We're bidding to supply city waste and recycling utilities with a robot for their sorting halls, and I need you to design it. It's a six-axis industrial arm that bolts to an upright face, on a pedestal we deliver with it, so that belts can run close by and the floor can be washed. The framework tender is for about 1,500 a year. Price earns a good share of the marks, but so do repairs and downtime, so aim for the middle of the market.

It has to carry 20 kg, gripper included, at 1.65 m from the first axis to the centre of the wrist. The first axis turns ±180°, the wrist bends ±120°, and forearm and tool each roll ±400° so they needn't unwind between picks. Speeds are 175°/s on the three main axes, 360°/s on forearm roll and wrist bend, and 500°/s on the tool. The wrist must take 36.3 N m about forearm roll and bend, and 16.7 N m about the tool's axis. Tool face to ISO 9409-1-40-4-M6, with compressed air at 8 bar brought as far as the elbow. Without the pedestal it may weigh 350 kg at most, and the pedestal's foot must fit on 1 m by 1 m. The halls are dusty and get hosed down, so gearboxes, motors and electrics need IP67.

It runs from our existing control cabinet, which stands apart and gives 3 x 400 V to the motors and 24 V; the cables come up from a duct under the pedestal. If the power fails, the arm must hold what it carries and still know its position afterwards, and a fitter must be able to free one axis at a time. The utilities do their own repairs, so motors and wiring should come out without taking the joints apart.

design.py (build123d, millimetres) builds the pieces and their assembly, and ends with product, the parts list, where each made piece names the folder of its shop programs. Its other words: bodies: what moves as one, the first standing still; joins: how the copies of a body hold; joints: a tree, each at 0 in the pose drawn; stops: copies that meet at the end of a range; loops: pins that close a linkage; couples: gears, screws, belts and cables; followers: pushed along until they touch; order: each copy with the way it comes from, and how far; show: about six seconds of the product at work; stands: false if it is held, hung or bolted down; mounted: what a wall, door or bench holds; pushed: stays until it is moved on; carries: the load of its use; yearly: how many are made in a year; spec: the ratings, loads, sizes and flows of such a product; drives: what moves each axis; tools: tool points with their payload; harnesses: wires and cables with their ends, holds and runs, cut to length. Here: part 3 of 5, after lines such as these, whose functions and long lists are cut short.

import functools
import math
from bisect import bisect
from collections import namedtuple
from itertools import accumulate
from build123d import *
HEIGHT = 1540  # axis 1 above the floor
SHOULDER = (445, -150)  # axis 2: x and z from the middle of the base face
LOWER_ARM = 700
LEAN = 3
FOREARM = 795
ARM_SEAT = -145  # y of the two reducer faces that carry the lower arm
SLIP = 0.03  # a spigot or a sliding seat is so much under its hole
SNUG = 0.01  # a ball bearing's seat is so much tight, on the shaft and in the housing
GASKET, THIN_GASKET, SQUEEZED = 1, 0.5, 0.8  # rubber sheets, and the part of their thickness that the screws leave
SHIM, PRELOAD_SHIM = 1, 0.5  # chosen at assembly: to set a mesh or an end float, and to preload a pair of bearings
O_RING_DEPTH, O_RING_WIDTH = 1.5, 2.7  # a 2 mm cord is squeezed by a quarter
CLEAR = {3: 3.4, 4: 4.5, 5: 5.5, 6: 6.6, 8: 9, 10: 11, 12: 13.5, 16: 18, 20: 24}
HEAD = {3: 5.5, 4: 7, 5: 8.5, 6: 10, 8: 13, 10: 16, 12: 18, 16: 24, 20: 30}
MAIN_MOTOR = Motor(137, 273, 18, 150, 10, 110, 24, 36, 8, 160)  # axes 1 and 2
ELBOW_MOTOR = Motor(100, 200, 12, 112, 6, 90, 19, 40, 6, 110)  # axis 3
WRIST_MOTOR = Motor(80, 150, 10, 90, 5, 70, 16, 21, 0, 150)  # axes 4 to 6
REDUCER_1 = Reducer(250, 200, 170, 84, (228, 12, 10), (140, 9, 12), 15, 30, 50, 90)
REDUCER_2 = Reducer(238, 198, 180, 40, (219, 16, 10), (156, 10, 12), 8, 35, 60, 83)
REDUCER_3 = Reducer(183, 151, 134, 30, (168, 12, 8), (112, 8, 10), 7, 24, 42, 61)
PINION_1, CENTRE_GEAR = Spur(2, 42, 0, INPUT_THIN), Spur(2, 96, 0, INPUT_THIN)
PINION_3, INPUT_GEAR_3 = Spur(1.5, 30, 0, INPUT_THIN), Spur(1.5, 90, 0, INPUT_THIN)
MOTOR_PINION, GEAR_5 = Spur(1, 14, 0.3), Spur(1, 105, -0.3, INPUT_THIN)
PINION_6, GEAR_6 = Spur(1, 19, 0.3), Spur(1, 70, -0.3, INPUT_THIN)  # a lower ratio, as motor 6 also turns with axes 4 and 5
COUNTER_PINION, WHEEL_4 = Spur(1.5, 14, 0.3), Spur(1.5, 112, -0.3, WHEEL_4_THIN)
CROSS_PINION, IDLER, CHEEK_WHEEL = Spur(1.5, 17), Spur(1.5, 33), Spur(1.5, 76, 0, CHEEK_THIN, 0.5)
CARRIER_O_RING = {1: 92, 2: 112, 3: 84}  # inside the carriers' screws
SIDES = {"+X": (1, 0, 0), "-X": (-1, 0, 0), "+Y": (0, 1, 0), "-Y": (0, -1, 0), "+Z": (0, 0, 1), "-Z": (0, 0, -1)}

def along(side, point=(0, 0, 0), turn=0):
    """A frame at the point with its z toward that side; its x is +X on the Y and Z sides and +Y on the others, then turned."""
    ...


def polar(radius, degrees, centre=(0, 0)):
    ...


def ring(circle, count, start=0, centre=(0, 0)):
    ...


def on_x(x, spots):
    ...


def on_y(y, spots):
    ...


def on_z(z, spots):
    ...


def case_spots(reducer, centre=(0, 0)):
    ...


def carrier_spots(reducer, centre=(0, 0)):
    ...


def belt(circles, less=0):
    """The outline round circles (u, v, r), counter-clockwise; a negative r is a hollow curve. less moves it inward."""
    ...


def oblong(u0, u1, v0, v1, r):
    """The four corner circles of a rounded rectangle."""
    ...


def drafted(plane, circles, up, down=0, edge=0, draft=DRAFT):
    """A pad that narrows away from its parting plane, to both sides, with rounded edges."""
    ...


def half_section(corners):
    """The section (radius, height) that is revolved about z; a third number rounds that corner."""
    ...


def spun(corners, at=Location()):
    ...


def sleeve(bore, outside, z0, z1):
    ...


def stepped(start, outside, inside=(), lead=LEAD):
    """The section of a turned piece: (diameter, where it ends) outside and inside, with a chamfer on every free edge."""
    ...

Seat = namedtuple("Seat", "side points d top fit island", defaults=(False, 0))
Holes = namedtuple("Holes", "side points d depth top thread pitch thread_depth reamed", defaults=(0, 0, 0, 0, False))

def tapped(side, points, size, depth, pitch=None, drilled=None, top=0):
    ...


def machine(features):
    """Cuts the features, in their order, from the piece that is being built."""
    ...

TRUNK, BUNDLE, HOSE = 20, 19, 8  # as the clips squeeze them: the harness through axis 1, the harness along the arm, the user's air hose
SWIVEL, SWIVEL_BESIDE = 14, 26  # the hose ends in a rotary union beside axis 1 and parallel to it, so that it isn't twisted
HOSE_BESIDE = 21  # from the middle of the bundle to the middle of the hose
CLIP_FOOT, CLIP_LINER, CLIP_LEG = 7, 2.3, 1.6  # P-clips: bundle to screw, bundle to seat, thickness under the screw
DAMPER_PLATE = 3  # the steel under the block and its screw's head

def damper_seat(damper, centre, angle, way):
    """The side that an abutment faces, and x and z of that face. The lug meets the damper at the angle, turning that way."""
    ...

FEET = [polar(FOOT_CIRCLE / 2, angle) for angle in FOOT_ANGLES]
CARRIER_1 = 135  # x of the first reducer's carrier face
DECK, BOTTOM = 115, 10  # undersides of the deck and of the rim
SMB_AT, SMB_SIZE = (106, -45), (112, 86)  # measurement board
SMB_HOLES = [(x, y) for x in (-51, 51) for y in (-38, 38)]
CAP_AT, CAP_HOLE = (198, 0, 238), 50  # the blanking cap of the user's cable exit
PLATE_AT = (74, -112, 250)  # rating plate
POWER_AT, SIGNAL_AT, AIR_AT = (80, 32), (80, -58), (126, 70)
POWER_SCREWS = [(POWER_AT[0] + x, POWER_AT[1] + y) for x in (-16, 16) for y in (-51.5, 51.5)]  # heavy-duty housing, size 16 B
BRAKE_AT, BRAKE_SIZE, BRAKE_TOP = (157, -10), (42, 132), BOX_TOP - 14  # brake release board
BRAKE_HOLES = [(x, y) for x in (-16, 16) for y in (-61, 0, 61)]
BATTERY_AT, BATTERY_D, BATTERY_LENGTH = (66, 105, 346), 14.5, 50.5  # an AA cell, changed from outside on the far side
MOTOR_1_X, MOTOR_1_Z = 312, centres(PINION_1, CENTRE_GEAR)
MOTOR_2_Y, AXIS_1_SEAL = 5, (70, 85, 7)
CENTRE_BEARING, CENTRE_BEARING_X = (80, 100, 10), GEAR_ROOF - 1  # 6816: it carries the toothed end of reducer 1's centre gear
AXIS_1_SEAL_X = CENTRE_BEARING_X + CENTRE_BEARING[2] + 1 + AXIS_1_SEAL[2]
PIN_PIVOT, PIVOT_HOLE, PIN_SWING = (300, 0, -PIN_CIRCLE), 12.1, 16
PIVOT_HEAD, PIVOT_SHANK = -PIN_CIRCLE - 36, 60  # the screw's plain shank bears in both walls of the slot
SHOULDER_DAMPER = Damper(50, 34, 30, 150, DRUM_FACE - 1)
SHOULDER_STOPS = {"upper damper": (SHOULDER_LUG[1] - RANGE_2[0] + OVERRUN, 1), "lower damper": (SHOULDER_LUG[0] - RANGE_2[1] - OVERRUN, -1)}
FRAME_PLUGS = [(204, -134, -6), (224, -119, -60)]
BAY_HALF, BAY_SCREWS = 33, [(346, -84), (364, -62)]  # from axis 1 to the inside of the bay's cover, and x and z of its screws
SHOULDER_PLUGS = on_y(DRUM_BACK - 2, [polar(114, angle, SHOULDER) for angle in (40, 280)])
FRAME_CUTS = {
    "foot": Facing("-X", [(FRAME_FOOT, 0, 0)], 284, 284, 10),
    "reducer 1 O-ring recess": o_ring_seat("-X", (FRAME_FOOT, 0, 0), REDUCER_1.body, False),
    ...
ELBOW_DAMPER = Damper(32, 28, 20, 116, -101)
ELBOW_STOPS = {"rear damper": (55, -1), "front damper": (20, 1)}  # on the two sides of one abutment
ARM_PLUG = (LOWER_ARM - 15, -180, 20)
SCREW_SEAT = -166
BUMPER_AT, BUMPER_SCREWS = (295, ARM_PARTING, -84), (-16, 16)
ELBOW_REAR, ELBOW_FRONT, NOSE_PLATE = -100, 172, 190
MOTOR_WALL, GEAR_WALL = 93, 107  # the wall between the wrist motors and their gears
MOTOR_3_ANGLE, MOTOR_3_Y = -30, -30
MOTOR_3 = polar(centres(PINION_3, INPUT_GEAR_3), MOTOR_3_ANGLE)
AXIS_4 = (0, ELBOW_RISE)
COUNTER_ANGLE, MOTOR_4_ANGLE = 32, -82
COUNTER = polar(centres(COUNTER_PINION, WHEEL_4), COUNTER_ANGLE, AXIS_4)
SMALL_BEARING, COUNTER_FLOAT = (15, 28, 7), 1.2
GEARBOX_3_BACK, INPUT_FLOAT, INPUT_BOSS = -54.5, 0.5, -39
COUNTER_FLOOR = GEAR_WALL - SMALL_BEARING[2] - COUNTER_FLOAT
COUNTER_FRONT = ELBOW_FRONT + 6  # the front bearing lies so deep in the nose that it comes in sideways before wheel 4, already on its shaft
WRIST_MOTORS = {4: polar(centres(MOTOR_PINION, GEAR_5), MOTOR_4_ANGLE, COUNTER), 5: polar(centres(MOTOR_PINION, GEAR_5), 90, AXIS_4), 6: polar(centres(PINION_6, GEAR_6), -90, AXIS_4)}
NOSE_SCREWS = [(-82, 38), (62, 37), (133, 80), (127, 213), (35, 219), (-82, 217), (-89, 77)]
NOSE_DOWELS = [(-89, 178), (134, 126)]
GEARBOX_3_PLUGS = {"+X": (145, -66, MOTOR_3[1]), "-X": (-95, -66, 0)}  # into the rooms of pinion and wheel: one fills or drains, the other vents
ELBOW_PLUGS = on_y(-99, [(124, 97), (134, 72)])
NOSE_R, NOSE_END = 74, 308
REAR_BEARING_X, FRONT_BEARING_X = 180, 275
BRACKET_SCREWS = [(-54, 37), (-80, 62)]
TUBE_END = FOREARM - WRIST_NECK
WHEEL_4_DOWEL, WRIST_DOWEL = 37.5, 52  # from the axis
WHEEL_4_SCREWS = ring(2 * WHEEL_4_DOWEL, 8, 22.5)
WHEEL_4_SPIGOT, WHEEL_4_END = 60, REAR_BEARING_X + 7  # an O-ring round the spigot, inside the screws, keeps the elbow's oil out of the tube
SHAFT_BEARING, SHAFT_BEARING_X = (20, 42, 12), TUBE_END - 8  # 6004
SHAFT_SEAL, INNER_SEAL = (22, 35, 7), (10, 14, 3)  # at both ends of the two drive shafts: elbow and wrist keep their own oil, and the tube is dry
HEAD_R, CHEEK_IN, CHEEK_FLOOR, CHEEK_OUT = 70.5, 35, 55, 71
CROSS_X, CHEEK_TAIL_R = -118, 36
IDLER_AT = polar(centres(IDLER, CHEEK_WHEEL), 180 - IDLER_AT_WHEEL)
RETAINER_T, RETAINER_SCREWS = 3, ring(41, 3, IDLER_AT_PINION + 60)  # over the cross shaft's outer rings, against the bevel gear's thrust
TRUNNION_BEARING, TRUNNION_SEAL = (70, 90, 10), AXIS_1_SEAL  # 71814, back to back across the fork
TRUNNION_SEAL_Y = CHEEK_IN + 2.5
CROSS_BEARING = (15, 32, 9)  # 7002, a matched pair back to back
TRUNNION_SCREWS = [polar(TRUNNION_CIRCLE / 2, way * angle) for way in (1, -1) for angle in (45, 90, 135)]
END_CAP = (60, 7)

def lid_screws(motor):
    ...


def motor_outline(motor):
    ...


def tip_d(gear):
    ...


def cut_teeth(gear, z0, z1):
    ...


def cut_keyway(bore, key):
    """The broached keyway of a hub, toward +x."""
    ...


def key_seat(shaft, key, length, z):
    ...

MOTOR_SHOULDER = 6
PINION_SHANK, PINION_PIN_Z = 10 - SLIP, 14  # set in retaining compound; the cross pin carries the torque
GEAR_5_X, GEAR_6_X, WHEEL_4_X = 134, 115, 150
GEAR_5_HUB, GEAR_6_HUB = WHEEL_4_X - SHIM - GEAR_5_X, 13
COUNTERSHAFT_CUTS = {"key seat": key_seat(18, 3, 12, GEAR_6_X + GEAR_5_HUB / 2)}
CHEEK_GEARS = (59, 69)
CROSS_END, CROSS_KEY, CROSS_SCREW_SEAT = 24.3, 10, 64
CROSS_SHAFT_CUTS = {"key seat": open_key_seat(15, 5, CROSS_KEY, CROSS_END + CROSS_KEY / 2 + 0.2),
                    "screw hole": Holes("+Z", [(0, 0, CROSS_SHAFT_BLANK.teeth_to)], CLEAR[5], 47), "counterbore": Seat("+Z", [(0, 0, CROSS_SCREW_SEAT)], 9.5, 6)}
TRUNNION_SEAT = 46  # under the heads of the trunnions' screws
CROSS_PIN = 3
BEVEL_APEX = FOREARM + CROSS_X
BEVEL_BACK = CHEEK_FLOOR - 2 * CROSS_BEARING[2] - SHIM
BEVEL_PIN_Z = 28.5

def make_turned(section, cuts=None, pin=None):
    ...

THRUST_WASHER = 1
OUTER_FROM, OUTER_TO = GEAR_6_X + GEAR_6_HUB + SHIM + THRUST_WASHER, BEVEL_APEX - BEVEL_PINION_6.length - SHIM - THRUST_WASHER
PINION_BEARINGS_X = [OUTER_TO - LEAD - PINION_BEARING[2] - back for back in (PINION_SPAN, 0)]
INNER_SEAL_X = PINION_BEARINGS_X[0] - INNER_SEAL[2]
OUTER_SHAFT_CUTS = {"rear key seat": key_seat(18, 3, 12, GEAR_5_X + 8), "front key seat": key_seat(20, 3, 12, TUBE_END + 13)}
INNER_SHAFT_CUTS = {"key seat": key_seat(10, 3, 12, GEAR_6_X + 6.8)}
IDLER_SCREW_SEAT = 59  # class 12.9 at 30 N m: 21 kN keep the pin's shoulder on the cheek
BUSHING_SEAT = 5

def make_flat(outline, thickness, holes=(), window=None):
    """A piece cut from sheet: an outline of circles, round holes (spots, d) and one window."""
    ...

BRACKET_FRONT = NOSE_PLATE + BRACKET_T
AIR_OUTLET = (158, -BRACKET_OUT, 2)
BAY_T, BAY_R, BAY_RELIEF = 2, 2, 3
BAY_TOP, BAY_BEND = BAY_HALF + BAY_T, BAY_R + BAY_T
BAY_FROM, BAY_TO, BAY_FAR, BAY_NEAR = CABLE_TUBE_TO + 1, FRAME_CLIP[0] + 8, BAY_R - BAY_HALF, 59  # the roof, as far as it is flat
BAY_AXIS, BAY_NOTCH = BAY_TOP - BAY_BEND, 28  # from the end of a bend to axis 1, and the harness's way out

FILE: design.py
BAY_SKIRT = [(BAY_FROM, 0), (BAY_TO - BAY_RELIEF, 0), (BAY_TO - BAY_RELIEF, 8), (BAY_TO + BAY_BEND, 8), (BAY_TO + BAY_BEND, 62), (352, 125), (BAY_FROM + 3, 125), (BAY_FROM, 122)]


def bay_roof():
    with BuildSketch() as roof:
        Polygon((BAY_FROM, BAY_FAR), (BAY_TO, BAY_FAR), (BAY_TO, BAY_NEAR), (BAY_FROM, BAY_NEAR), align=None)
        with Locations((BAY_TO, BAY_FAR)):
            Rectangle(2 * BAY_RELIEF, 2 * BAY_RELIEF, mode=Mode.SUBTRACT)
    return roof.sketch


def bay_skirt():
    with BuildSketch() as skirt:
        Polygon(*BAY_SKIRT, align=None)
        with Locations(*[(x, BAY_AXIS - z) for x, z in BAY_SCREWS]):
            Circle(CLEAR[5] / 2, mode=Mode.SUBTRACT)
    return skirt.sketch


def bay_wall():
    far, pad, floor = BAY_FAR + BAY_RELIEF, BAY_AXIS + 11, BAY_AXIS + 18
    with BuildSketch() as wall:
        Polygon((far, 0), (BAY_NEAR, 0), (BAY_NEAR, floor), (BAY_NEAR - 7, floor), (BAY_NEAR - 7, pad), (far, pad), align=None)
        for beside, below, width in ((0, 0, BAY_NOTCH), (SWIVEL_BESIDE, (TRUNK - SWIVEL) / 2, HOSE + 4)):
            with Locations((beside, BAY_AXIS + below + width / 2)):
                SlotCenterToCenter(width, width, rotation=90, mode=Mode.SUBTRACT)
    return wall.sketch


def make_bay_cover():
    with BuildPart() as cover:
        extrude(bay_roof(), BAY_T)
        end, side = cover.faces().sort_by(Axis.X)[-1], cover.faces().sort_by(Axis.Y)[0]
        revolve(end, Axis((BAY_TO, 0, BAY_BEND), (0, -1, 0)), 90)
        revolve(side, Axis((0, BAY_FAR, BAY_BEND), (-1, 0, 0)), 90)
        extrude(Plane((BAY_TO + BAY_R, 0, BAY_BEND), x_dir=(0, 1, 0), z_dir=(1, 0, 0)) * bay_wall(), BAY_T)
        extrude(Plane((0, -BAY_HALF, BAY_BEND), x_dir=(1, 0, 0), z_dir=(0, -1, 0)) * bay_skirt(), BAY_T)
    return cover.part


BOARD_T = 1.6
RESOLVER_ROW, RESOLVER_X, RESOLVER_Y = {"J2": 11, "J3": 12}, (-22, 21), 32  # pins in a row: the two housings can't be swapped
RESOLVER_PEGS = [(x + way * (1.5 * row - 3.64), RESOLVER_Y + 5.82) for row, x in zip(RESOLVER_ROW.values(), RESOLVER_X) for way in (1, -1)]


def make_measurement_board():
    return make_flat(oblong(-SMB_SIZE[0] / 2, SMB_SIZE[0] / 2, -SMB_SIZE[1] / 2, SMB_SIZE[1] / 2, 1), BOARD_T, [(SMB_HOLES, 3.2), (RESOLVER_PEGS, 3)])


def make_brake_release_board():
    return make_flat(oblong(-BRAKE_SIZE[0] / 2, BRAKE_SIZE[0] / 2, -BRAKE_SIZE[1] / 2, BRAKE_SIZE[1] / 2, 1), BOARD_T, [(BRAKE_HOLES, 3.2)])


# ================================================================ pedestal (x and y as the product)
SOLE_T, CAP_T, GUSSET_T, ADAPTER_T = 20, 15, 12, 30
PEDESTAL_TOP, PEDESTAL_HALF, COLUMN_BACK, COLUMN_FRONT = 1875, 200, -505, -125
COLUMN_X = (COLUMN_BACK + COLUMN_FRONT) / 2
COLUMN_WALL, COLUMN_R = 8, 20
COLUMN_LENGTH = PEDESTAL_TOP - CAP_T - SOLE_T
ANCHORS = [(x, y) for x in (-640, 112) for y in (-400, 400)]
CABLE_HOLE, CABLE_HOLE_D = (-196, 0), 60
FRONT_GUSSET, REAR_GUSSET = (250, 750, 118, 1170), (210, 755, 95, 1810)  # width, height of the knee, width at the top, height
RIB, RIB_X = (16, 30), (-457, -154)  # flat bars up both sides of the column
CAP_CUTS = {"eye thread": tapped("+Z", [(COLUMN_X, 0, CAP_T)], 20, CAP_T + 5)}
GUSSET_EARTH = (225, 150, GUSSET_T)  # the pedestal's earthing screw
GUSSET_CUTS = {"earth thread": tapped("+Z", [GUSSET_EARTH], 12, GUSSET_T + 4)}
ADAPTER = (-270, 270, -325, 275)
ADAPTER_CUTS = {"bushing seats": Seat("+Z", on_z(ADAPTER_T - BUSHING_SEAT, FEET[1:]), 25, BUSHING_SEAT, True), "threads": tapped("+Z", on_z(ADAPTER_T, FEET), 16, ADAPTER_T + 4)}


def make_sole_plate():
    return make_flat(oblong(-680, 165, -440, 440, 20), SOLE_T, [(ANCHORS, CLEAR[20]), ([(COLUMN_X, 0)], 240)])


def cap_plate_blank():
    half = PEDESTAL_HALF + RIB[1]
    return make_flat(oblong(COLUMN_BACK - 10, -ADAPTER_T, -half, half, 20), CAP_T, [([CABLE_HOLE], CABLE_HOLE_D)])


def make_cap_plate():
    with BuildPart() as plate:
        add(cap_plate_blank())
        machine(CAP_CUTS)
    return plate.part


def make_column_rib():
    with BuildPart() as rib:
        Box(*RIB, COLUMN_LENGTH, align=(Align.CENTER, Align.CENTER, Align.MIN))
    return rib.part


def make_hollow_section(width):
    with BuildPart() as section:
        with BuildSketch():
            RectangleRounded(width, 2 * PEDESTAL_HALF, COLUMN_R)
            RectangleRounded(width - 2 * COLUMN_WALL, 2 * (PEDESTAL_HALF - COLUMN_WALL), COLUMN_R - COLUMN_WALL, mode=Mode.SUBTRACT)
        extrude(amount=COLUMN_LENGTH)
    return section.part


def make_column():
    return make_hollow_section(COLUMN_FRONT - COLUMN_BACK)


def make_front_post():
    return make_hollow_section(-ADAPTER_T - COLUMN_FRONT)


def make_gusset(width, knee, top, height):
    with BuildPart() as gusset:
        with BuildSketch():
            Polygon((0, 0), (width, 0), (width, knee), (top, height), (0, height), align=None)
        extrude(amount=GUSSET_T)
    return gusset.part


def make_front_gusset():
    with BuildPart() as gusset:
        add(make_gusset(*FRONT_GUSSET))
        machine(GUSSET_CUTS)
    return gusset.part


def make_rear_gusset():
    return make_gusset(*REAR_GUSSET)


def make_adapter_plate():
    with BuildPart() as plate:
        extrude(belt(oblong(*ADAPTER, 15)), ADAPTER_T)
        machine(ADAPTER_CUTS)
    return plate.part


# ================================================================ bought units
# Servo motors
def motor_levels(motor):
    """Depths behind the flange: windings from and to, brake from and to, resolver from and to, floor of the terminal room."""
    floor = motor.length - (0 if motor is WRIST_MOTOR else 34)
    return [round(floor * part) for part in (0.1, 0.62, 0.7, 0.84, 0.87, 0.95)] + [floor]


def motor_entry(motor):
    """y and z of the cable's way through the gland, which points to +x."""
    return -round(0.2 * motor.side), 17 - motor.length


MOTOR_GLAND, TERMINAL_WALL, TERMINAL_CORNER = 25, 12, 14  # the plugs of the finished harness pass the gland's thread


def terminal_room(motor):
    long, wide = motor.side / 2 - TERMINAL_WALL, (MOTOR_GLAND + 3) / 2 - motor_entry(motor)[0]
    return oblong(-long, long, -wide, wide, TERMINAL_CORNER)

def make_motor_case(motor):
    half, room = motor.side / 2, round(0.41 * motor.side)
    coils_from, coils_to, brake_from, _, _, resolver_to, floor = motor_levels(motor)
    screws, journal = ring(motor.circle, 4, 45), motor.shaft / 2 + 3.1
    with BuildPart() as case:
        extrude(belt(motor_outline(motor)), -motor.length)
        with BuildSketch(Plane.XY.offset(-motor.flange)):  # the stator section's corners are recessed for the screws
            with GridLocations(motor.side, motor.side, 2, 2):
                RectangleRounded(half, half, 4)
            Circle(room + 5, mode=Mode.SUBTRACT)
        extrude(amount=motor.flange - motor.waist, mode=Mode.SUBTRACT)
        revolve(half_section(stepped(-1, [(motor.spigot - SLIP, 4)])), Axis.Z)
        revolve(half_section(sleeve(motor.spigot + 2, motor.spigot + 7.4, -1.5, 0)), Axis.Z, mode=Mode.SUBTRACT)  # O-ring groove
        revolve(half_section([(0, 4), (journal, 4), (journal, -coils_from), (room, -coils_from), (room, -coils_to), (journal, -coils_to), (journal, -brake_from),
                              (room, -brake_from), (room, -resolver_to), (0, -resolver_to)]), Axis.Z, mode=Mode.SUBTRACT)
        with Locations(*on_z(-motor.flange, screws)):
            Cylinder(CLEAR[motor.screw] / 2, 2 * motor.flange, mode=Mode.SUBTRACT)
            Cylinder(HEAD[motor.screw] / 2 + 0.5, motor.length, align=(Align.CENTER, Align.CENTER, Align.MAX), mode=Mode.SUBTRACT)
        if motor is WRIST_MOTOR:
            with Locations((0, 0, -motor.length - 5)):
                Box(34, 13, 10)
        else:
            y, z = motor_entry(motor)
            extrude(Plane.XY.offset(-floor) * belt(terminal_room(motor)), floor - motor.length, mode=Mode.SUBTRACT)
            with Locations((18 - half, y / 2, -floor)):
                Box(14, 34, 24, align=(Align.CENTER, Align.CENTER, Align.MAX))
            with Locations((half, y, z)):
                Cylinder(MOTOR_GLAND / 2, 2 * (TERMINAL_WALL + TERMINAL_CORNER), rotation=(0, 90, 0), mode=Mode.SUBTRACT)
            machine({"cover threads": tapped("-Z", on_z(-motor.length, lid_screws(motor)), 4, 10)})
    return case.part


def make_motor_stator(motor):
    coils_from, coils_to = motor_levels(motor)[:2]
    room, bore = round(0.41 * motor.side), round(0.25 * motor.side)
    return make_turned([(bore + 2, -coils_to + 1, 2), (room - 4, -coils_to + 1, 2), (room - 4, -coils_to + 12), (room, -coils_to + 12), (room, -coils_from - 12), (room - 4, -coils_from - 12),
                        (room - 4, -coils_from - 1, 2), (bore + 2, -coils_from - 1, 2), (bore + 2, -coils_from - 12), (bore, -coils_from - 12), (bore, -coils_to + 12), (bore + 2, -coils_to + 12)])


def motor_key(motor):
    return key_seat(motor.shaft, motor.key, 25, (MOTOR_SHOULDER + motor.reach) / 2)


END_SCREW = {MAIN_MOTOR: 8, ELBOW_MOTOR: 6}


def make_motor_rotor(motor):
    coils_from, coils_to, *_, resolver_to, _ = motor_levels(motor)
    journal, magnets = motor.shaft + 6, 2 * round(0.25 * motor.side) - 1
    outside = [(journal, -coils_to + 12), (magnets, -coils_from - 12), (journal, MOTOR_SHOULDER), (motor.shaft - SLIP, motor.reach)]
    if motor is WRIST_MOTOR:  # the shaft is bored for the pinion's shank
        return make_turned(stepped(1 - resolver_to, outside, [(0, 3), (10, motor.reach)]), pin=(PINION_PIN_Z,))
    return make_turned(stepped(1 - resolver_to, outside), {"key seat": motor_key(motor), "end thread": tapped("+Z", [(0, 0, motor.reach)], END_SCREW[motor], 20)})


def make_motor_brake(motor):
    brake_from, brake_to = motor_levels(motor)[2:4]
    room = 2 * round(0.41 * motor.side)
    return make_turned(stepped(-brake_to, [(room - 6, 4 - brake_to), (room - 16, 7 - brake_to), (room, -brake_from)], [(motor.shaft + 6.4, -brake_from)]))


def make_motor_resolver(motor):
    resolver_from, resolver_to = motor_levels(motor)[4:6]
    return make_turned(stepped(-resolver_to, [(motor.shaft + 30, -resolver_from)], [(motor.shaft + 6.4, -resolver_from)]))


# Cycloidal reducers: the carrier's face lies on z = 0. Lobes, ring pins and the cranks' teeth stay undrawn, and discs and cranks ride with the carrier
def reducer_inside(reducer):
    """Radius of the pin ring and of the cranks' circle, and the heights between which the discs lie."""
    pins = reducer.body / 2 - 7
    return pins, round((reducer.bore / 2 + pins) / 2) - 2, reducer.case_from + 20, reducer.length - 12


def make_reducer_case(reducer):
    pins, _, _, _ = reducer_inside(reducer)
    section = stepped(reducer.case_from, [(reducer.body, reducer.flange_from), (reducer.flange, reducer.seat), (reducer.body - SLIP, reducer.length)],
                      [(reducer.carrier + 0.4, reducer.case_from + 8), (2 * pins, reducer.length)])
    return make_turned(section, {"holes": Holes("+Z", on_z(reducer.seat, case_spots(reducer)), CLEAR[reducer.case_screws[2]], reducer.seat - reducer.flange_from + 1)})


def make_reducer_carrier(reducer):
    pins, cranks, low, high = reducer_inside(reducer)
    with BuildPart() as carrier:
        revolve(half_section(stepped(0, [(reducer.carrier - SLIP, reducer.case_from + 8), (2 * pins - 20, low)], [(reducer.bore, low)])), Axis.Z)
        with Locations(*on_z((low + high) / 2, ring(2 * cranks, 3, 60))):
            Cylinder(pins / 7, high - low)
        revolve(half_section(sleeve(reducer.bore, 2 * pins - 20, high, reducer.length)), Axis.Z)
        with Locations(*on_z(reducer.length, ring(2 * cranks, 3))):
            Hole(8, reducer.length - low + 6)
        machine({"threads": tapped("-Z", on_z(0, carrier_spots(reducer)), reducer.carrier_screws[2], 17, drilled=18)})
    return carrier.part


def make_reducer_bearing(reducer):
    pins = reducer_inside(reducer)[0]
    return make_turned(stepped(0, [(2 * pins - 0.2, 10)], [(2 * pins - 20, 10)]))


def make_reducer_disc(reducer):
    pins, cranks, low, high = reducer_inside(reducer)
    return make_flat([(1.2, 0, pins - 1.5)], (high - low) / 2 - 0.3, [([(0, 0)], reducer.bore + 4), (ring(2 * cranks, 3), 16), (ring(2 * cranks, 3, 60), 2 * pins / 7 + 3)])


def make_reducer_crank(reducer):
    _, cranks, low, _ = reducer_inside(reducer)
    return make_turned(stepped(low - 6, [(16, reducer.length + 2), (2 * cranks - reducer.bore - 0.4, reducer.length + 10)]))


INPUT_TEETH = {REDUCER_1: (CENTRE_GEAR, 130, 146, 72), REDUCER_3: (INPUT_GEAR_3, 75, 87, 0)}  # gear, from, to, bore
INPUT_JOURNAL = {REDUCER_1: (85, CENTRE_BEARING_X - CARRIER_1, CENTRE_BEARING), REDUCER_3: (17.5, GEARBOX_3_BACK - ARM_SEAT, SMALL_BEARING)}  # beyond the teeth: shoulder, its height, bearing


def make_reducer_input(reducer):
    _, _, discs_from, discs_to = reducer_inside(reducer)
    shank = [(reducer.bore - 0.2, discs_from + 0.1), (reducer.bore + 3, discs_to - 0.1)]  # the collar runs between the carrier's plates
    with BuildPart() as gear:
        if reducer in INPUT_TEETH:
            teeth, low, high, bore = INPUT_TEETH[reducer]
            outside = [*shank, (reducer.bore - 0.2, low), (tip_d(teeth), high)]
            shoulder, height, (journal, _, width) = INPUT_JOURNAL[reducer]
            outside += [(shoulder, height), (journal + SNUG, height + width)]
            revolve(half_section(stepped(10, outside, [(bore, outside[-1][1])])), Axis.Z)
            cut_teeth(teeth, low, high)
        else:  # keyed on the motor's shaft
            top = MOTOR_2_Y - ARM_SEAT - MOTOR_SHOULDER
            revolve(half_section(stepped(10, [*shank, (reducer.bore - 0.2, top)], [(0, top - 32), (MAIN_MOTOR.shaft, top)])), Axis.Z)
            with Locations((0, 0, top + 68)):
                cut_keyway(MAIN_MOTOR.shaft, MAIN_MOTOR.key)
    return gear.part


def make_inner_ring(bore, outside, width):
    return make_turned(stepped(0, [(bore + 0.32 * (outside - bore), width)], [(bore, width)], 0.3))


def make_outer_ring(bore, outside, width):
    return make_turned(stepped(0, [(outside, width)], [(bore + 0.32 * (outside - bore) + 0.5, width)], 0.3))


def make_lip_seal(bore, outside, width):
    r, out = bore / 2, outside / 2
    return make_turned([(r + 1.5, 0), (out - 0.4, 0), (out, 0.7), (out, width - 0.7), (out - 0.4, width), (out - 1.8, width), (out - 1.8, 2), (r + 2.4, 2), (r + 2.4, width - 0.5), (r + 1.4, width - 0.5), (r, width - 2)])


def make_end_cap():
    return make_turned(stepped(0, [END_CAP], [(0, 2), (END_CAP[0] - 4, END_CAP[1])]))


def make_sealing_ring(bore, outside, width):
    r, out = bore / 2, outside / 2
    return make_turned([(r + 0.4, 0), (out, 0), (out, width), (out - 0.7, width), (out - 0.7, 1), (r + 0.9, 1), (r + 0.6, width - 0.3), (r, width - 0.7)])


def make_o_ring(bore):
    with BuildPart() as o_ring:
        Torus(bore / 2 + 1, 1)
    return o_ring.part


def make_needle_cage(bore, outside, width):
    return make_turned(stepped(0.1, [(outside, width - 0.1)], [(bore + SLIP, width - 0.1)], 0.3))


def make_needle_bearing(bore, outside, width):
    return make_turned(stepped(0, [(outside, width)], [(bore + 1, 1), (bore + SLIP, width - 1), (bore + 1, width)], 0.3))


def make_washer(bore, outside, thickness):
    return make_turned(sleeve(bore, outside, 0, thickness))


WAVE_WASHER, WAVE_PRESS = (22, 27.5, 0.3), 0.2  # it is drawn so far into the ring that it presses


def make_wave_washer():
    bore, outside, thickness = WAVE_WASHER
    rise = COUNTER_FLOAT + WAVE_PRESS - thickness
    with BuildPart() as slope:
        heights = {angle: rise * (1 - math.cos(math.radians(3 * angle))) / 2 for angle in range(0, 61, 6)}
        loft([Rot(0, 0, angle) * half_section(sleeve(bore, outside, z, z + thickness)) for angle, z in heights.items()])
    with BuildPart() as washer:
        with PolarLocations(0, 3):
            add([slope.part, slope.part.mirror(Plane.XZ)])
    return washer.part


SHIMS = {10: (16, SHIM), 15: (20, SHIM), 18: (25, SHIM), 20: (26, SHIM), 25: (31, PRELOAD_SHIM), 70: (76, PRELOAD_SHIM), 90: (100, PRELOAD_SHIM)}  # bore: outside, thickness


def make_shim(bore):
    return make_washer(bore + 0.1, *SHIMS[bore])


def make_circlip(groove, thickness):
    with BuildPart() as clip:
        with BuildSketch():
            Circle(groove / 2 + 2.2)
            Circle(groove / 2, mode=Mode.SUBTRACT)
            Rectangle(groove, 1.5, align=(Align.MAX, Align.CENTER), mode=Mode.SUBTRACT)
        extrude(amount=thickness)
    return clip.part


def make_key(width, height, length):
    with BuildPart() as key:
        with BuildSketch():
            SlotOverall(length, width, rotation=90)
        extrude(amount=height)
    return key.part


def make_square_key(side, length):
    with BuildPart() as key:
        Box(side, length, side, align=(Align.CENTER, Align.CENTER, Align.MIN))
        chamfer(key.edges().filter_by(Axis.Y), 0.4)
    return key.part


def make_dowel(d, length):
    return make_turned(stepped(0, [(d, length)], lead=0.4))


def make_spring_pin():
    return make_turned(stepped(-8, [(CROSS_PIN, 8)], [(1.8, 8)], 0.2))


def cut_hexagon(across, z0, z1, mode=Mode.SUBTRACT):
    with BuildSketch(Plane.XY.offset(z0)) as hexagon:
        RegularPolygon(across / 2, 6, major_radius=False)
    extrude(hexagon.sketch, z1 - z0, mode=mode)


def make_screw(size, length):
    with BuildPart() as screw:
        revolve(half_section([(0, -length), (size * 0.4, -length), (size / 2, size * 0.1 - length), (size / 2, 0), (HEAD[size] / 2, 0), (HEAD[size] / 2, size * 0.9), (HEAD[size] * 0.45, size), (0, size)]), Axis.Z)
        cut_hexagon(round(size * 1.6) / 2, size * 0.45, size)
    return screw.part


def make_button_screw(size, length):
    with BuildPart() as screw:
        revolve(half_section([(0, -length), (size / 2, -length), (size / 2, 0), (size * 0.95, 0), (size * 0.95, size * 0.1), (size * 0.42, size * 0.55), (0, size * 0.55)]), Axis.Z)
        cut_hexagon(size * 0.6, size * 0.15, size)
    return screw.part


def make_pivot_screw():
    with BuildPart() as screw:
        revolve(half_section(stepped(-16, [(10, 0), (12 - SLIP, PIVOT_SHANK), (18, PIVOT_SHANK + 9)], lead=0.3)), Axis.Z)
        cut_hexagon(6, PIVOT_SHANK + 4, PIVOT_SHANK + 9)
    return screw.part


def make_anchor():  # what lies in the floor is left off
    with BuildPart() as anchor:
        revolve(half_section(stepped(-SOLE_T, [(20, 0), (44, 4)])), Axis.Z)
        cut_hexagon(30, 4, 22, Mode.ADD)
    return anchor.part


def make_lifting_eye():  # DIN 580, M20
    with BuildPart() as eye:
        revolve(half_section([(0, -30), (9, -30), (10, -29), (10, 0), (20, 0), (20, 6), (11, 13), (0, 13)]), Axis.Z)
        with Locations((0, 0, 36.5)):
            Torus(28, 8, rotation=(90, 0, 0))
    return eye.part


def make_oil_plug():
    with BuildPart() as plug:
        revolve(half_section(stepped(-12, [(12, 0), (17, 3)])), Axis.Z)
        cut_hexagon(6, -4, 3)
    return plug.part


def make_blanking_cap():
    stem = CAP_HOLE / 2 + 0.6
    return make_turned([(0, 9), (stem - 4, 9), (stem - 4, -10), (stem - 1.5, -10), (stem, -8), (stem, 0), (28, 0), (28, 14, 5), (0, 14)])


def make_damper(damper):
    with BuildPart() as block:
        add(drafted(Plane.XY, oblong(-damper.height / 2, damper.height / 2, -damper.width / 2, damper.width / 2, 3), damper.thick, edge=1.5))
        with Locations((0, 0, damper.thick)):
            CounterBoreHole(CLEAR[6] / 2, 5.5, damper.thick - DAMPER_PLATE)
    return block.part


def make_bumper():
    with BuildPart() as bumper:
        add(drafted(Plane.XY, oblong(-28, 28, -11, 11, 6), 16, edge=3))
        with Locations(*[(x, 0, 16) for x in BUMPER_SCREWS]):
            CounterBoreHole(CLEAR[5] / 2, 5, 10)
    return bumper.part


def make_p_clip(d):
    """The bundle runs along y, and the screw is at +x."""
    r = d / 2 + CLIP_LINER
    with BuildPart() as clip:
        with BuildSketch(Plane.XZ):
            Rectangle(d / 2 + CLIP_FOOT + 6, CLIP_LEG, align=(Align.MIN, Align.MIN))
            with Locations((0, r)):
                Circle(r)
                Circle(d / 2, mode=Mode.SUBTRACT)
        extrude(amount=8, both=True)
        with Locations((d / 2 + CLIP_FOOT, 0, CLIP_LEG)):
            Hole(2.65, CLIP_LEG)
    return clip.part


STAND_OFF = 20


def make_stand_off():
    with BuildPart() as post:
        revolve(half_section(sleeve(0, 3, -6, 0)), Axis.Z)
        cut_hexagon(5.5, 0, STAND_OFF, Mode.ADD)
        revolve(half_section(sleeve(0, 3, STAND_OFF - 7, STAND_OFF)), Axis.Z, mode=Mode.SUBTRACT)
    return post.part


HOLDER_FLOOR, HOLDER_END = -39, -44


def make_battery():
    return make_turned(stepped(HOLDER_FLOOR, [(BATTERY_D, HOLDER_FLOOR + BATTERY_LENGTH)]))


def make_battery_holder():
    with BuildPart() as holder:
        cut_hexagon(24, 0, 3, Mode.ADD)
        revolve(half_section(stepped(HOLDER_END, [(18, -8), (20, 9)])), Axis.Z)
        revolve(half_section(sleeve(0, BATTERY_D + 0.2, HOLDER_FLOOR, 9)), Axis.Z, mode=Mode.SUBTRACT)
    return holder.part


def make_battery_cap():
    return make_turned(stepped(3, [(26, 15)], [(20, HOLDER_FLOOR + BATTERY_LENGTH), (0, 15)]))


def make_button_boot():
    return make_turned([(3.6, -5), (4.8, -5), (5.25, -4), (5.25, 0), (7, 0), (7, 2), (5, 6, 2), (0, 6), (0, -0.4), (2, -0.4), (2, 5), (4.4, 5), (4.4, 1), (3.6, 0)])  # its plunger stands 0.6 off the switch


def make_power_socket():
    with BuildPart() as socket:
        extrude(belt(oblong(-21.5, 21.5, -56.5, 56.5, 4)), 4)
        extrude(belt(oblong(-21.5, 21.5, -46.5, 46.5, 5)), 26)
        extrude(belt(oblong(-17, 17, -42.5, 42.5, 5)), -12)
        with Locations((-24.5, 0, 20), (24.5, 0, 20)):  # locking levers
            Box(6, 50, 22)
        with Locations(*[(x - POWER_AT[0], y - POWER_AT[1], 4) for x, y in POWER_SCREWS]):
            Hole(CLEAR[4] / 2, 4)
    return socket.part


HOOD_TOP = 130


def make_power_plug():
    with BuildPart() as hood:
        add(drafted(Plane.XY.offset(26), oblong(-21.4, 21.4, -46.5, 46.5, 9), 48, edge=6))
        cut_hexagon(32, 74, 88, Mode.ADD)
        revolve(half_section(stepped(88, [(d, 88 + 6 * (k + 1)) for k, d in enumerate((28, 23, 27, 23, 26, 23, 25))])), Axis.Z)
    return hood.part


def make_signal_socket():
    return make_turned(stepped(-10, [(20, 0), (27, 4), (23, 16)]))


SIGNAL_ELBOW, SIGNAL_TAIL, SIGNAL_RISE = 42, 42, 20


def make_signal_plug():
    with BuildPart() as plug:
        revolve(half_section([(0, 16), (13, 16), (13, 30), (11, 30), (11, SIGNAL_ELBOW + 12, 8), (0, SIGNAL_ELBOW + 12)]), Axis.Z)
        add(spun([(0, 0), (9, 0), (9, 22), (6, SIGNAL_TAIL), (0, SIGNAL_TAIL)], Pos(0, 0, SIGNAL_ELBOW) * Rot(0, SIGNAL_RISE - 90, 0)))
    return plug.part


def make_air_inlet():
    with BuildPart() as fitting:
        revolve(half_section(stepped(-16, [(12, -8), (14, 18)])), Axis.Z)
        cut_hexagon(17, 0, 5, Mode.ADD)
        Hole(3)
    return fitting.part


def make_air_outlet():
    with BuildPart() as fitting:
        revolve(half_section(stepped(-6, [(6, 0), (14, 26)], [(0, 8), (6, 26)])), Axis.Z)
        add(spun(sleeve(0, 13, 0, 20), along("-X", (0, 0, 11))))
        add(spun(sleeve(0, 5, 0, 20), along("-X", (0, 0, 11))), mode=Mode.SUBTRACT)
    return fitting.part


SWIVEL_IN, SWIVEL_JOINT, SWIVEL_OUT = -34, -16, 9  # along the hose, from the middle of the clip
SWIVEL_STEM = 10


def make_hose_swivel():
    return make_turned(stepped(SWIVEL_JOINT, [(SWIVEL, SWIVEL_OUT)], [(SWIVEL_STEM, SWIVEL_JOINT + 8), (6, SWIVEL_OUT)], 0.3))


def make_swivel_spindle():
    return make_turned(stepped(SWIVEL_IN, [(SWIVEL - 1, SWIVEL_JOINT), (SWIVEL_STEM, SWIVEL_JOINT + 8)], [(6, SWIVEL_JOINT + 8)], 0.3))


# Barrier glands: on the harness bench each is threaded on and filled with compound round the single wires; its body turns freely until its nut is tightened.
GLANDS = {"Cable gland": (32, 15.5), "Signal gland": (25, 13.6), "Motor gland": (MOTOR_GLAND, 9), "Hose gland": (16, HOSE)}  # thread, and the bore as it closes on its bundle
GLAND_THREAD = 9


def make_cable_gland(size, bore):
    with BuildPart() as gland:
        revolve(half_section([(0, -GLAND_THREAD), (size / 2, -GLAND_THREAD), (size / 2, 0), (size / 2 + 1.5, 0), (size / 2 + 1.5, 20, 3), (0, 20)]), Axis.Z)
        cut_hexagon(size + 4, 0, 5, Mode.ADD)
        cut_hexagon(size + 4, 9, 15, Mode.ADD)
        Hole(bore / 2)
    return gland.part


FLOOR_CABLES = {"Power": (10, 19), "Signal": (-16, 7)}  # y in the bushing, diameter


def make_cable_bushing():
    """A split rubber bushing with a hole for each floor cable."""
    with BuildPart() as bushing:
        revolve(half_section(stepped(-CAP_T, [(CABLE_HOLE_D, 0), (CABLE_HOLE_D + 10, 3)])), Axis.Z)
        for y, d in FLOOR_CABLES.values():
            with Locations((0, y)):
                Hole(d / 2)
    return bushing.part


# ================================================================ where each copy stands, in the order of assembly
FLOOR = Location()
BASE = Pos(0, 0, HEIGHT)
ARM = BASE * Pos(SHOULDER[0], 0, SHOULDER[1]) * Rot(0, -LEAN, 0)
ELBOW = ARM * Pos(LOWER_ARM, 0, 0) * Rot(0, LEAN, 0)
TUBE = ELBOW * along("+X", (0, *AXIS_4))
WRIST = ELBOW * Pos(FOREARM, *AXIS_4)
PLACES, BODIES, JOINS, SCREWS = {}, {"base": []}, [], set()


def point_of(frame, point=(0, 0, 0)):
    return [round(v, 4) for v in (frame * Pos(*point)).position]


def way_of(frame, way="+Z"):
    return [round(v, 5) for v in ((frame * Pos(*SIDES.get(way, way))).position - frame.position).normalized()]


def fit(piece, body, places, way="+Z", travel=60, **joins):
    """Places copies of a piece, and gives their step of the order: they come from that side of their own frame."""
    places, names = places if isinstance(places, list) else [places], []
    for place in places:
        PLACES.setdefault(piece, []).append(place)
        names.append(f"{piece}-{len(PLACES[piece])}")
    BODIES.setdefault(body, []).extend(names)
    JOINS.extend([name, other, kind] for kind, others in joins.items() for other in others.split(", ") for name in names)
    return {"put": names, "from": way_of(places[0], way), "travel": travel}


def last(piece):
    return f"{piece}-{len(PLACES[piece])}"


def together(*steps):
    return {**steps[0], "put": [name for step in steps for name in step["put"]]}


def group(name, steps, frame, way="+Z", travel=200):
    return [{"group": name, "steps": steps}, {"put": [f"@{name}"], "from": way_of(frame, way), "travel": travel}]


def screws(size, length, body, frame, side, points, kind="Screw"):
    """Each goes in with thread locker; the three M16 are oiled instead, and tightened to 200 N m."""
    SCREWS.add((kind, size, length))
    return fit(f"{kind} M{size}x{length}", body, [frame * along(side, point) for point in points], travel=length + 70)


def bearing(number, place, housing, shaft, way="+Z", travel=60):
    """A ball bearing between (body, copy) of its housing and of its shaft."""
    return together(*(fit(f"Bearing {number} {ring_name}", body, place, way, travel, press=copy) for ring_name, (body, copy) in (("outer", housing), ("inner", shaft))))


def o_ring(bore, body, face):
    """It lies in its seat under the face z = 0 of that frame."""
    return fit(f"O-ring {bore}", body, face * Pos(0, 0, -O_RING_DEPTH / 2))


def plugs(body, frame, side, points):
    return fit("Oil plug", body, [frame * along(side, point) for point in points])


HOLDS = {}


def clip(name, d, body, place, length=10):
    """A P-clip and its screw; the harness knows it by that name."""
    step = fit(f"P-clip {d}", body, place, travel=45)
    HOLDS[name] = {"by": step["put"][0], "at": point_of(place, (0, 0, d / 2 + CLIP_LINER)), "along": way_of(place, "+Y")}
    return [step, {**screws(5, length, body, place, "+Z", [(d / 2 + CLIP_FOOT, 0, CLIP_LEG)]), "travel": 70}]


def gland(name, piece, body, place):
    step = fit(piece, body, place, travel=25)
    HOLDS[name] = {"by": step["put"][0], "at": point_of(place, (0, 0, 6)), "along": way_of(place)}
    return step


def bundle_clip(name, body, frame, station, length=10):
    return clip(name, BUNDLE, body, frame * along(*station) * Rot(0, 0, 180), length)


def clip_pair(name, body, frame, station):
    return bundle_clip(name, body, frame, station) + clip(f"{name} hose", HOSE, body, frame * along(*station) * Pos(HOSE_BESIDE, 0, 0))


def meshed(gear, place, mate, mate_place):
    """The mate's frame, turned so that its teeth stand in mesh with the gear's."""
    seen = lambda a, b: math.degrees(math.atan2(*list((a.inverse() * b).position)[1::-1]))
    sense = Vector(way_of(place)).dot(Vector(way_of(mate_place)))
    pitches = seen(place, mate_place) * gear.teeth / 360 - gear.phase
    return mate_place * Rot(0, 0, (seen(mate_place, place) + (sense * pitches + 0.5 - mate.phase) * 360 / mate.teeth) % (360 / mate.teeth))


def keyed(name, body, place, seat, shaft=None):
    """A round-ended key is pressed into its shaft; a square-ended one is shut in by hub and end screw."""
    return fit(name, body, place * along("+X", seat.points[0]), travel=15, **({"press": shaft} if shaft else {}))


MOTOR_NAMES = {MAIN_MOTOR: "Main motor", ELBOW_MOTOR: "Elbow motor", WRIST_MOTOR: "Wrist motor"}
MOTORS = {1: (MAIN_MOTOR, "frame", BASE * along("-X", (MOTOR_1_X, 0, MOTOR_1_Z))),
          2: (MAIN_MOTOR, "frame", BASE * along("-Y", (SHOULDER[0], MOTOR_2_Y, SHOULDER[1]), 180)),
          3: (ELBOW_MOTOR, "elbow", ELBOW * along("-Y", (MOTOR_3[0], MOTOR_3_Y, MOTOR_3[1]))),
          **{axis: (WRIST_MOTOR, "elbow", ELBOW * along("+X", (MOTOR_WALL, *spot))) for axis, spot in WRIST_MOTORS.items()}}
MOTOR_COPIES = {}


def motor_unit(axis, rotor, pinion=None):
    """A motor is given its O-ring and pinion on the bench, and is then screwed to its seat."""
    motor, body, place = MOTORS[axis]
    name, turning = MOTOR_NAMES[motor], f"rotor {axis}"
    steps = [together(*(fit(f"{name} {part}", body, place) for part in ("case", "stator", "brake", "resolver")), fit(f"{name} rotor", turning, rotor)),
             o_ring(motor.spigot + 2, body, place)]
    shaft = last(f"{name} rotor")
    MOTOR_COPIES[axis] = last(f"{name} case"), last(f"{name} stator"), shaft
    if motor.key:
        steps.append(keyed(f"Key {motor.key}x25", turning, rotor, motor_key(motor), shaft))
    if motor is WRIST_MOTOR:
        steps += [fit(pinion, turning, rotor, glue=shaft), fit("Spring pin", turning, rotor * along("+X", (0, 0, PINION_PIN_Z)), press=shaft)]
    elif pinion:
        size = END_SCREW[motor]
        steps += [fit(pinion, turning, rotor), fit(f"End washer {size}", turning, rotor * Pos(0, 0, motor.reach + 1)), screws(size, 20, turning, rotor, "+Z", [(0, 0, motor.reach + 1 + size / 2)])]
    fixing = screws(motor.screw, {10: 30, 6: 20, 5: 20}[motor.screw], body, place, "-Z", on_z(-motor.flange, ring(motor.circle, 4, 45)))
    return group(f"motor {axis}", steps, place, "-Z", 300) + [{**fixing, "travel": motor.length + 40}]


def motor_cover(axis):
    motor, body, place = MOTORS[axis]
    back = place * along("-Z", (0, 0, -motor.length))
    cover = back * Pos(0, 0, SQUEEZED * GASKET)
    return [fit(f"{MOTOR_NAMES[motor]} gasket", body, back), fit(f"{MOTOR_NAMES[motor]} cover", body, cover), screws(4, 12, body, cover, "+Z", on_z(5, lid_screws(motor)))]


REDUCERS = {1: (REDUCER_1, "frame", "base", BASE * along("+X", (CARRIER_1, 0, 0))),
            2: (REDUCER_2, "frame", "lower arm", BASE * along("+Y", (SHOULDER[0], ARM_SEAT, SHOULDER[1]))),
            3: (REDUCER_3, "elbow", "lower arm", ELBOW * along("+Y", (0, ARM_SEAT, 0)))}


def reducer_unit(axis, input_body):
    reducer, case_body, carrier_body, place = REDUCERS[axis]
    _, cranks, low, high = reducer_inside(reducer)
    name, carrier = f"Reducer {axis}", place * Rot(0, 0, 0 if axis == 1 else -LEAN)
    size = reducer.case_screws[2]
    return [o_ring(reducer.body, case_body, place * along("-Z", (0, 0, reducer.seat))),
            together(fit(f"{name} case", case_body, place, "-Z", 160), fit(f"{name} carrier", carrier_body, carrier), fit(f"{name} input gear", input_body, place),
                     fit(f"{name} main bearing", carrier_body, [carrier * Pos(0, 0, z) for z in (reducer.case_from + 8.1, high + 1)]),
                     fit(f"{name} disc", carrier_body, [carrier * Pos(0, 0, low), carrier * Pos(0, 0, (low + high) / 2 + 0.3) * Rot(0, 0, 120)]),
                     fit(f"{name} crank", carrier_body, [carrier * Pos(*spot) for spot in ring(2 * cranks, 3)])),
            screws(size, {1: 35, 2: 40, 3: 35}[axis], case_body, place, "-Z", on_z(reducer.flange_from, case_spots(reducer)))]


def gusset_place(x, y, angle):
    return Pos(*polar(COLUMN_R, angle, (x, y)), SOLE_T) * Rot(0, 0, angle) * Rot(90, 0, 0) * Pos(0, 0, -GUSSET_T / 2)


def pedestal():
    corner = PEDESTAL_HALF - COLUMN_R
    return [fit("Sole plate", "base", FLOOR),
            fit("Column", "base", Pos(COLUMN_X, 0, SOLE_T), weld="Sole plate-1"),  # MAG fillet welds
            fit("Front post", "base", Pos((COLUMN_FRONT - ADAPTER_T) / 2, 0, SOLE_T), "+X", weld="Sole plate-1, Column-1"),
            *(fit("Front gusset", "base", gusset_place(-ADAPTER_T - COLUMN_R, way * corner, way * 45), "+Y", weld="Sole plate-1, Front post-1") for way in (-1, 1)),
            *(fit("Rear gusset", "base", gusset_place(COLUMN_BACK + COLUMN_R, way * corner, way * 135), "+Y", weld="Sole plate-1, Column-1") for way in (-1, 1)),
            *(fit("Column rib", "base", [Pos(x, way * (PEDESTAL_HALF + RIB[1] / 2), SOLE_T) for x in RIB_X], side, weld="Sole plate-1, Column-1") for way, side in ((-1, "-Y"), (1, "+Y"))),
            fit("Cap plate", "base", Pos(0, 0, PEDESTAL_TOP - CAP_T), weld="Column-1, Front post-1"),
            fit("Adapter plate", "base", BASE * along("+X", (-ADAPTER_T, 0, 0)), weld="Front post-1"),
            fit("Lifting eye", "base", Pos(COLUMN_X, 0, PEDESTAL_TOP)),
            screws(12, 16, "base", PLACES["Front gusset"][0], "+Z", [GUSSET_EARTH]),
            fit("Anchor bolt", "base", [Pos(*spot, SOLE_T) for spot in ANCHORS]),
            fit("Guide bushing", "base", [BASE * along("+X", point) for point in on_x(0, FEET[1:])], press="Adapter plate-1"),
            fit("Cable bushing", "base", Pos(*CABLE_HOLE, PEDESTAL_TOP), press="Cap plate-1")]


def base_and_frame():
    pivot, journal = BASE * Pos(*PIN_PIVOT), BASE * along("+X", (CENTRE_BEARING_X, 0, 0))
    case_seal, reducer, case_screws = reducer_unit(1, "centre gear")
    # The bearing is pressed on at the bench, with the centre gear standing on a tube that reaches up the carrier's bore.
    # Its seat in the frame is then warmed by 40 K and opens 0.04, so that the outer ring slides in with no force on the balls.
    centre_bearing = bearing(6816, journal, ("frame", "Frame-1"), ("centre gear", "Reducer 1 input gear-1"))
    frame = [fit("Frame", "frame", BASE),
             fit("Seal 70", "frame", BASE * along("-X", (AXIS_1_SEAL_X, 0, 0)), travel=130, press="Frame-1"),
             case_seal, *group("reducer 1", [reducer, centre_bearing], BASE, "-X", 190), case_screws,
             fit("Stop pin", "stop pin", pivot * along("-X", turn=90), travel=120),
             fit("Pivot screw", "frame", BASE * along("-Z", *FRAME_CUTS["pivot thread"].points), travel=150),
             plugs("frame", BASE, "-Y", FRAME_PLUGS), plugs("frame", BASE, "+Y", SHOULDER_PLUGS),
             *dampers("Damper", "frame", BASE, SHOULDER_DAMPER, SHOULDER, SHOULDER_STOPS)]
    return [fit("Base", "base", BASE),
            fit("Rating plate", "base", BASE * along("-Y", PLATE_AT), glue="Base-1"),
            o_ring(CARRIER_O_RING[1], "base", REDUCERS[1][3]),
            *group("frame", frame, BASE, "+X"),
            screws(12, 35, "base", BASE, "-X", on_x(DECK, carrier_spots(REDUCER_1))),
            fit("Cable tube", "base", BASE * along("+X"), "-Z", 320, press="Base-1"),  # with sealant
            fit("Cable liner", "base", BASE * along("+X"), "-Z", 320, press="Cable tube-1", snap="Cable tube-1"),
            *motor_unit(1, meshed(CENTRE_GEAR, REDUCERS[1][3], PINION_1, MOTORS[1][2]), "Pinion 1")]


def dampers(piece, body, frame, damper, centre, stops):
    steps = []
    for stop in stops.values():
        side, seat = damper_seat(damper, centre, *stop)
        place = frame * along(side, *on_y(damper.floor - damper.height / 2, [seat]))
        steps += [fit(piece, body, place, "-X"), screws(6, 12, body, place, "+Z", [(0, 0, DAMPER_PLATE)])]
    return steps


def shoulder():
    bumper = ARM * along("-Z", BUMPER_AT)
    arm = [fit("Lower arm", "lower arm", ARM), *(o_ring(CARRIER_O_RING[axis], "lower arm", REDUCERS[axis][3]) for axis in (2, 3))]
    return [*reducer_unit(2, "rotor 2"), *motor_unit(2, MOTORS[2][2] * Rot(0, 0, 180)),
            *group("lower arm", arm, ARM, "-Y", 120),
            screws(12, 35, "lower arm", ARM, "-Y", on_y(SCREW_SEAT, carrier_spots(REDUCER_2))),
            fit("Bumper", "lower arm", bumper), screws(5, 12, "lower arm", bumper, "+Z", [(x, 0, 6) for x in BUMPER_SCREWS])]


INNER = TUBE * Rot(0, 0, 180)
COUNTERSHAFT = meshed(WHEEL_4, TUBE, COUNTER_PINION, ELBOW * along("+X", (0, *COUNTER)))

def tubular_shaft_unit():
    at = lambda x, frame=TUBE: frame * Pos(0, 0, x)
    nose, tube, outer = ("elbow", "Nose-1"), ("forearm", "Forearm tube-1"), ("shaft 5", "Outer drive shaft-1")
    back = lambda x: TUBE * along("-Z", (0, 0, x))
    rear = back(OUTER_FROM + INNER_SEAL[2])
    outer_shaft = [fit("Outer drive shaft", "shaft 5", TUBE), fit("Bush", "shaft 5", rear * Pos(0, 0, -10), press=outer[1]),
                   *(fit("Seal 10", "shaft 5", place, press=outer[1]) for place in (rear, at(INNER_SEAL_X))),
                   *(fit("Needle bearing", "shaft 5", at(x), press=outer[1]) for x in PINION_BEARINGS_X)]  # each to the depth of a shouldered mandrel
    inner_shaft = [fit("Inner drive shaft", "shaft 6", INNER),
                   fit("Bevel pinion 6", "shaft 6", INNER * along("-Z", (0, 0, BEVEL_APEX)), "-Z", press="Inner drive shaft-1"),
                   fit("Spring pin", "shaft 6", INNER * along("+X", (0, 0, BEVEL_APEX - BEVEL_PIN_Z)), press="Inner drive shaft-1, Bevel pinion 6-1"),
                   fit("Shim 10", "shaft 6", at(OUTER_TO + THRUST_WASHER), "-Z", 560),
                   fit("Thrust washer", "shaft 6", at(OUTER_TO), "-Z", 560)]
    return [fit("Nose", "elbow", ELBOW),
            bearing(71918, at(FRONT_BEARING_X), nose, tube),
            fit("Seal 100", "elbow", back(NOSE_END), "-Z", press=nose[1]),
            fit("Forearm tube", "forearm", TUBE, travel=160),
            bearing(71918, at(REAR_BEARING_X), nose, tube, "-Z"),
            fit("Dowel 6x16", "forearm", TUBE * Pos(WHEEL_4_DOWEL, 0, REAR_BEARING_X - 7), "-Z", press=tube[1]),
            fit("Dowel 6x16", "forearm", TUBE * Pos(0, WRIST_DOWEL, TUBE_END - 9), press=tube[1]),
            fit("Shim 90", "forearm", at(REAR_BEARING_X - PRELOAD_SHIM), "-Z"),
            o_ring(WHEEL_4_SPIGOT, "forearm", back(REAR_BEARING_X)),
            fit("Wheel 4", "forearm", TUBE, "-Z"),
            screws(6, 35, "forearm", TUBE, "-Z", on_z(WHEEL_4_X + 7, WHEEL_4_SCREWS)),
            fit("Seal 22", "forearm", back(WHEEL_4_X + 20), press="Wheel 4-1"),
            bearing(6004, at(WHEEL_4_X), ("forearm", "Wheel 4-1"), outer, "-Z"),
            *group("outer shaft", outer_shaft, TUBE, travel=520),
            fit("Seal 22", "forearm", at(SHAFT_BEARING_X - 8), press=tube[1]),
            bearing(6004, at(SHAFT_BEARING_X), tube, outer),
            fit("Shim 20", "shaft 5", at(TUBE_END + 4)),  # on each shaft the front shim sets the bevel pinion, and the rear one the end float
            keyed("Key 3x12", "shaft 5", TUBE, OUTER_SHAFT_CUTS["front key seat"], outer[1]),
            fit("Bevel pinion 5", "shaft 5", back(BEVEL_APEX), "-Z", press=outer[1]),
            fit("Shim 18", "shaft 5", at(WHEEL_4_X - SHIM), "-Z"),
            keyed("Key 3x12", "shaft 5", TUBE, OUTER_SHAFT_CUTS["rear key seat"], outer[1]),
            fit("Large input gear", "gear 5", at(GEAR_5_X), "-Z"),
            fit("Circlip 18", "shaft 5", at(GEAR_5_X - 1.25), "-Z", snap=outer[1]),
            *group("inner shaft", inner_shaft, TUBE, travel=560),
            fit("Thrust washer", "shaft 6", at(OUTER_FROM - THRUST_WASHER), "-Z"),
            fit("Shim 10", "shaft 6", at(GEAR_6_X + GEAR_6_HUB), "-Z"),
            keyed("Key 3x12", "shaft 6", INNER, INNER_SHAFT_CUTS["key seat"], "Inner drive shaft-1"),
            fit("Small input gear", "gear 6", at(GEAR_6_X, INNER), "-Z"),
            fit("Circlip 10", "shaft 6", at(GEAR_6_X - 1.05, INNER), "-Z", snap="Inner drive shaft-1")]


def gearbox_3():
    """The bearing is pressed on at the bench, with the input gear standing on a mandrel in the carrier's bore.
    Its seat is then warmed by 40 K and opens 0.024, so that the outer ring slides in with the reducer."""
    case_seal, reducer, case_screws = reducer_unit(3, "input gear 3")
    input_bearing = bearing(6902, ELBOW * along("+Y", (0, GEARBOX_3_BACK, 0)), ("elbow", "Elbow housing-1"), ("input gear 3", "Reducer 3 input gear-1"))
    return [case_seal, *group("reducer 3", [reducer, input_bearing], ELBOW, "-Y", 160), case_screws]


def upper_arm():
    shaft, rear = "Countershaft-1", COUNTERSHAFT * Pos(0, 0, COUNTER_FLOOR + COUNTER_FLOAT)
    countershaft = [fit("Countershaft", "countershaft", COUNTERSHAFT),
                    keyed("Key 3x12", "countershaft", COUNTERSHAFT, COUNTERSHAFT_CUTS["key seat"], shaft),
                    fit("Large input gear", "countershaft", COUNTERSHAFT * Pos(0, 0, GEAR_6_X), "-Z", press=shaft),
                    together(fit("Bearing 6902 outer", "elbow", rear, "-Z"), fit("Bearing 6902 inner", "countershaft", rear, press=shaft)),
                    bearing(6902, COUNTERSHAFT * Pos(0, 0, COUNTER_FRONT), ("elbow", "Nose-1"), ("countershaft", shaft))]
    # Gear and both bearings are pressed on at the bench. The shaft passes beside wheel 4 and is moved into mesh; then, with the nose's plate on the anvil,
    # it is pressed home through a slotted washer between pinion and bearing, which bears on both rings.
    way_out = [[-SMALL_BEARING[2] - 0.5, 0, 0], [0, *polar(6, COUNTER_ANGLE)], [-100, 0, 0]]
    unit = [*tubular_shaft_unit(), {"group": "countershaft", "steps": countershaft}, {"put": ["@countershaft"], "path": way_out}]
    steps = [fit("Elbow housing", "elbow", ELBOW),
             fit("Dowel 8x20", "elbow", [ELBOW * along("+X", point) for point in on_x(ELBOW_FRONT - 12, NOSE_DOWELS)], press="Elbow housing-1"),
             fit("Wave washer", "elbow", COUNTERSHAFT * Pos(0, 0, COUNTER_FLOOR), travel=100),
             *group("tubular shaft unit", unit, TUBE, travel=100),  # on a film of flange sealant that is not drawn
             screws(8, 25, "elbow", ELBOW, "+X", on_x(ELBOW_FRONT + 9, NOSE_SCREWS)),
             *motor_unit(4, meshed(GEAR_5, COUNTERSHAFT, MOTOR_PINION, MOTORS[4][2]), "Short pinion"),
             *motor_unit(5, meshed(GEAR_5, TUBE, MOTOR_PINION, MOTORS[5][2]), "Long pinion"),
             *motor_unit(6, meshed(GEAR_6, INNER, PINION_6, MOTORS[6][2]), "Pinion 6"),
             *gearbox_3(),
             *motor_unit(3, meshed(INPUT_GEAR_3, REDUCERS[3][3], PINION_3, MOTORS[3][2]), "Pinion 3"),
             *dampers("Elbow damper", "elbow", ELBOW, ELBOW_DAMPER, (0, 0), ELBOW_STOPS),
             plugs("elbow", ELBOW, "-Y", ELBOW_PLUGS), *(plugs("elbow", ELBOW, side, [point]) for side, point in GEARBOX_3_PLUGS.items())]
    return [*group("upper arm", steps, ELBOW, "+Y", 100),
            screws(10, 35, "lower arm", ARM, "-Y", on_y(SCREW_SEAT, carrier_spots(REDUCER_3, (LOWER_ARM, 0)))),
            plugs("lower arm", ARM, "-Y", [ARM_PLUG]),
            fit("Harness bracket", "elbow", ELBOW * along("-X", (BRACKET_FRONT, 0, 0), 180), "-Z"),
            screws(6, 16, "elbow", ELBOW, "+X", on_x(BRACKET_FRONT, BRACKET_SCREWS)),
            fit("Air outlet", "elbow", ELBOW * along("-Y", AIR_OUTLET))]


def cheek(axis, side, bevel, key, aside):
    """Bevel wheel, cross shaft and idler of one cheek. The wheel goes in through the neck, then aside into its bore."""
    frame, body, housing = WRIST * along(side), f"cross shaft {axis}", ("forearm", "Wrist housing-1")
    cross, idler = frame * Pos(CROSS_X, 0), frame * Pos(*IDLER_AT)
    wheel = [fit(f"Bevel wheel {axis}", body, cross), fit("Draw nut", body, cross * Pos(0, 0, bevel.front), "-Z", press=f"Bevel wheel {axis}-1")]
    shaft = [fit("Cross shaft", body, cross), fit("Bearing retainer", "forearm", cross * Pos(0, 0, CHEEK_FLOOR), "-Z")]
    shaft += [*(bearing(7002, cross * Pos(0, 0, CHEEK_FLOOR - k * CROSS_BEARING[2]), housing, (body, last("Cross shaft")), "-Z") for k in (1, 2)),
              fit("Shim 15", body, cross * Pos(0, 0, BEVEL_BACK), "-Z"),
              keyed(f"Key 5x{key}", body, cross * Pos(0, 0, (CROSS_KEY - key) / 2), CROSS_SHAFT_CUTS["key seat"])]  # the key reaches down to the draw nut
    return [{"group": f"bevel wheel {axis}", "steps": wheel}, {"put": [f"@bevel wheel {axis}"], "path": [[0, aside, 0], [-120, 0, 0]]},
            *group(body, shaft, cross, travel=70),
            screws(4, 12, "forearm", cross, "+Z", on_z(CHEEK_FLOOR + RETAINER_T, RETAINER_SCREWS)),
            screws(5, 55, body, cross, "+Z", [(0, 0, CROSS_SCREW_SEAT)]),
            fit("Seal 70", "forearm", frame * Pos(0, 0, TRUNNION_SEAL_Y), press=housing[1]),
            fit("Idler washer", "forearm", idler * Pos(0, 0, CHEEK_FLOOR)),
            fit("Idler", f"idler {axis}", meshed(CHEEK_WHEEL, frame, IDLER, idler), travel=30),
            fit("Needle cage", f"idler {axis}", idler * Pos(0, 0, CHEEK_GEARS[0])),
            fit("Idler pin", "forearm", idler, press=housing[1]), screws(8, 20, "forearm", idler, "+Z", [(0, 0, IDLER_SCREW_SEAT)])]


def trunnion_unit(name, steps, frame):
    """Shim and bearing go on the journal at the bench; the outer ring is then pushed into the cheek, and the screws draw the unit home."""
    steps = [*steps, fit("Shim 70", "tilt body", frame * Pos(0, 0, CHEEK_FLOOR), "-Z"),
             bearing(71814, frame * Pos(0, 0, CHEEK_FLOOR - TRUNNION_BEARING[2]), ("forearm", "Wrist housing-1"), ("tilt body", last(name)), "-Z")]
    return [*group(f"{name.lower()} unit", steps, frame, travel=70), screws(5, 20, "tilt body", frame, "+Z", on_z(TRUNNION_SEAT, TRUNNION_SCREWS))]
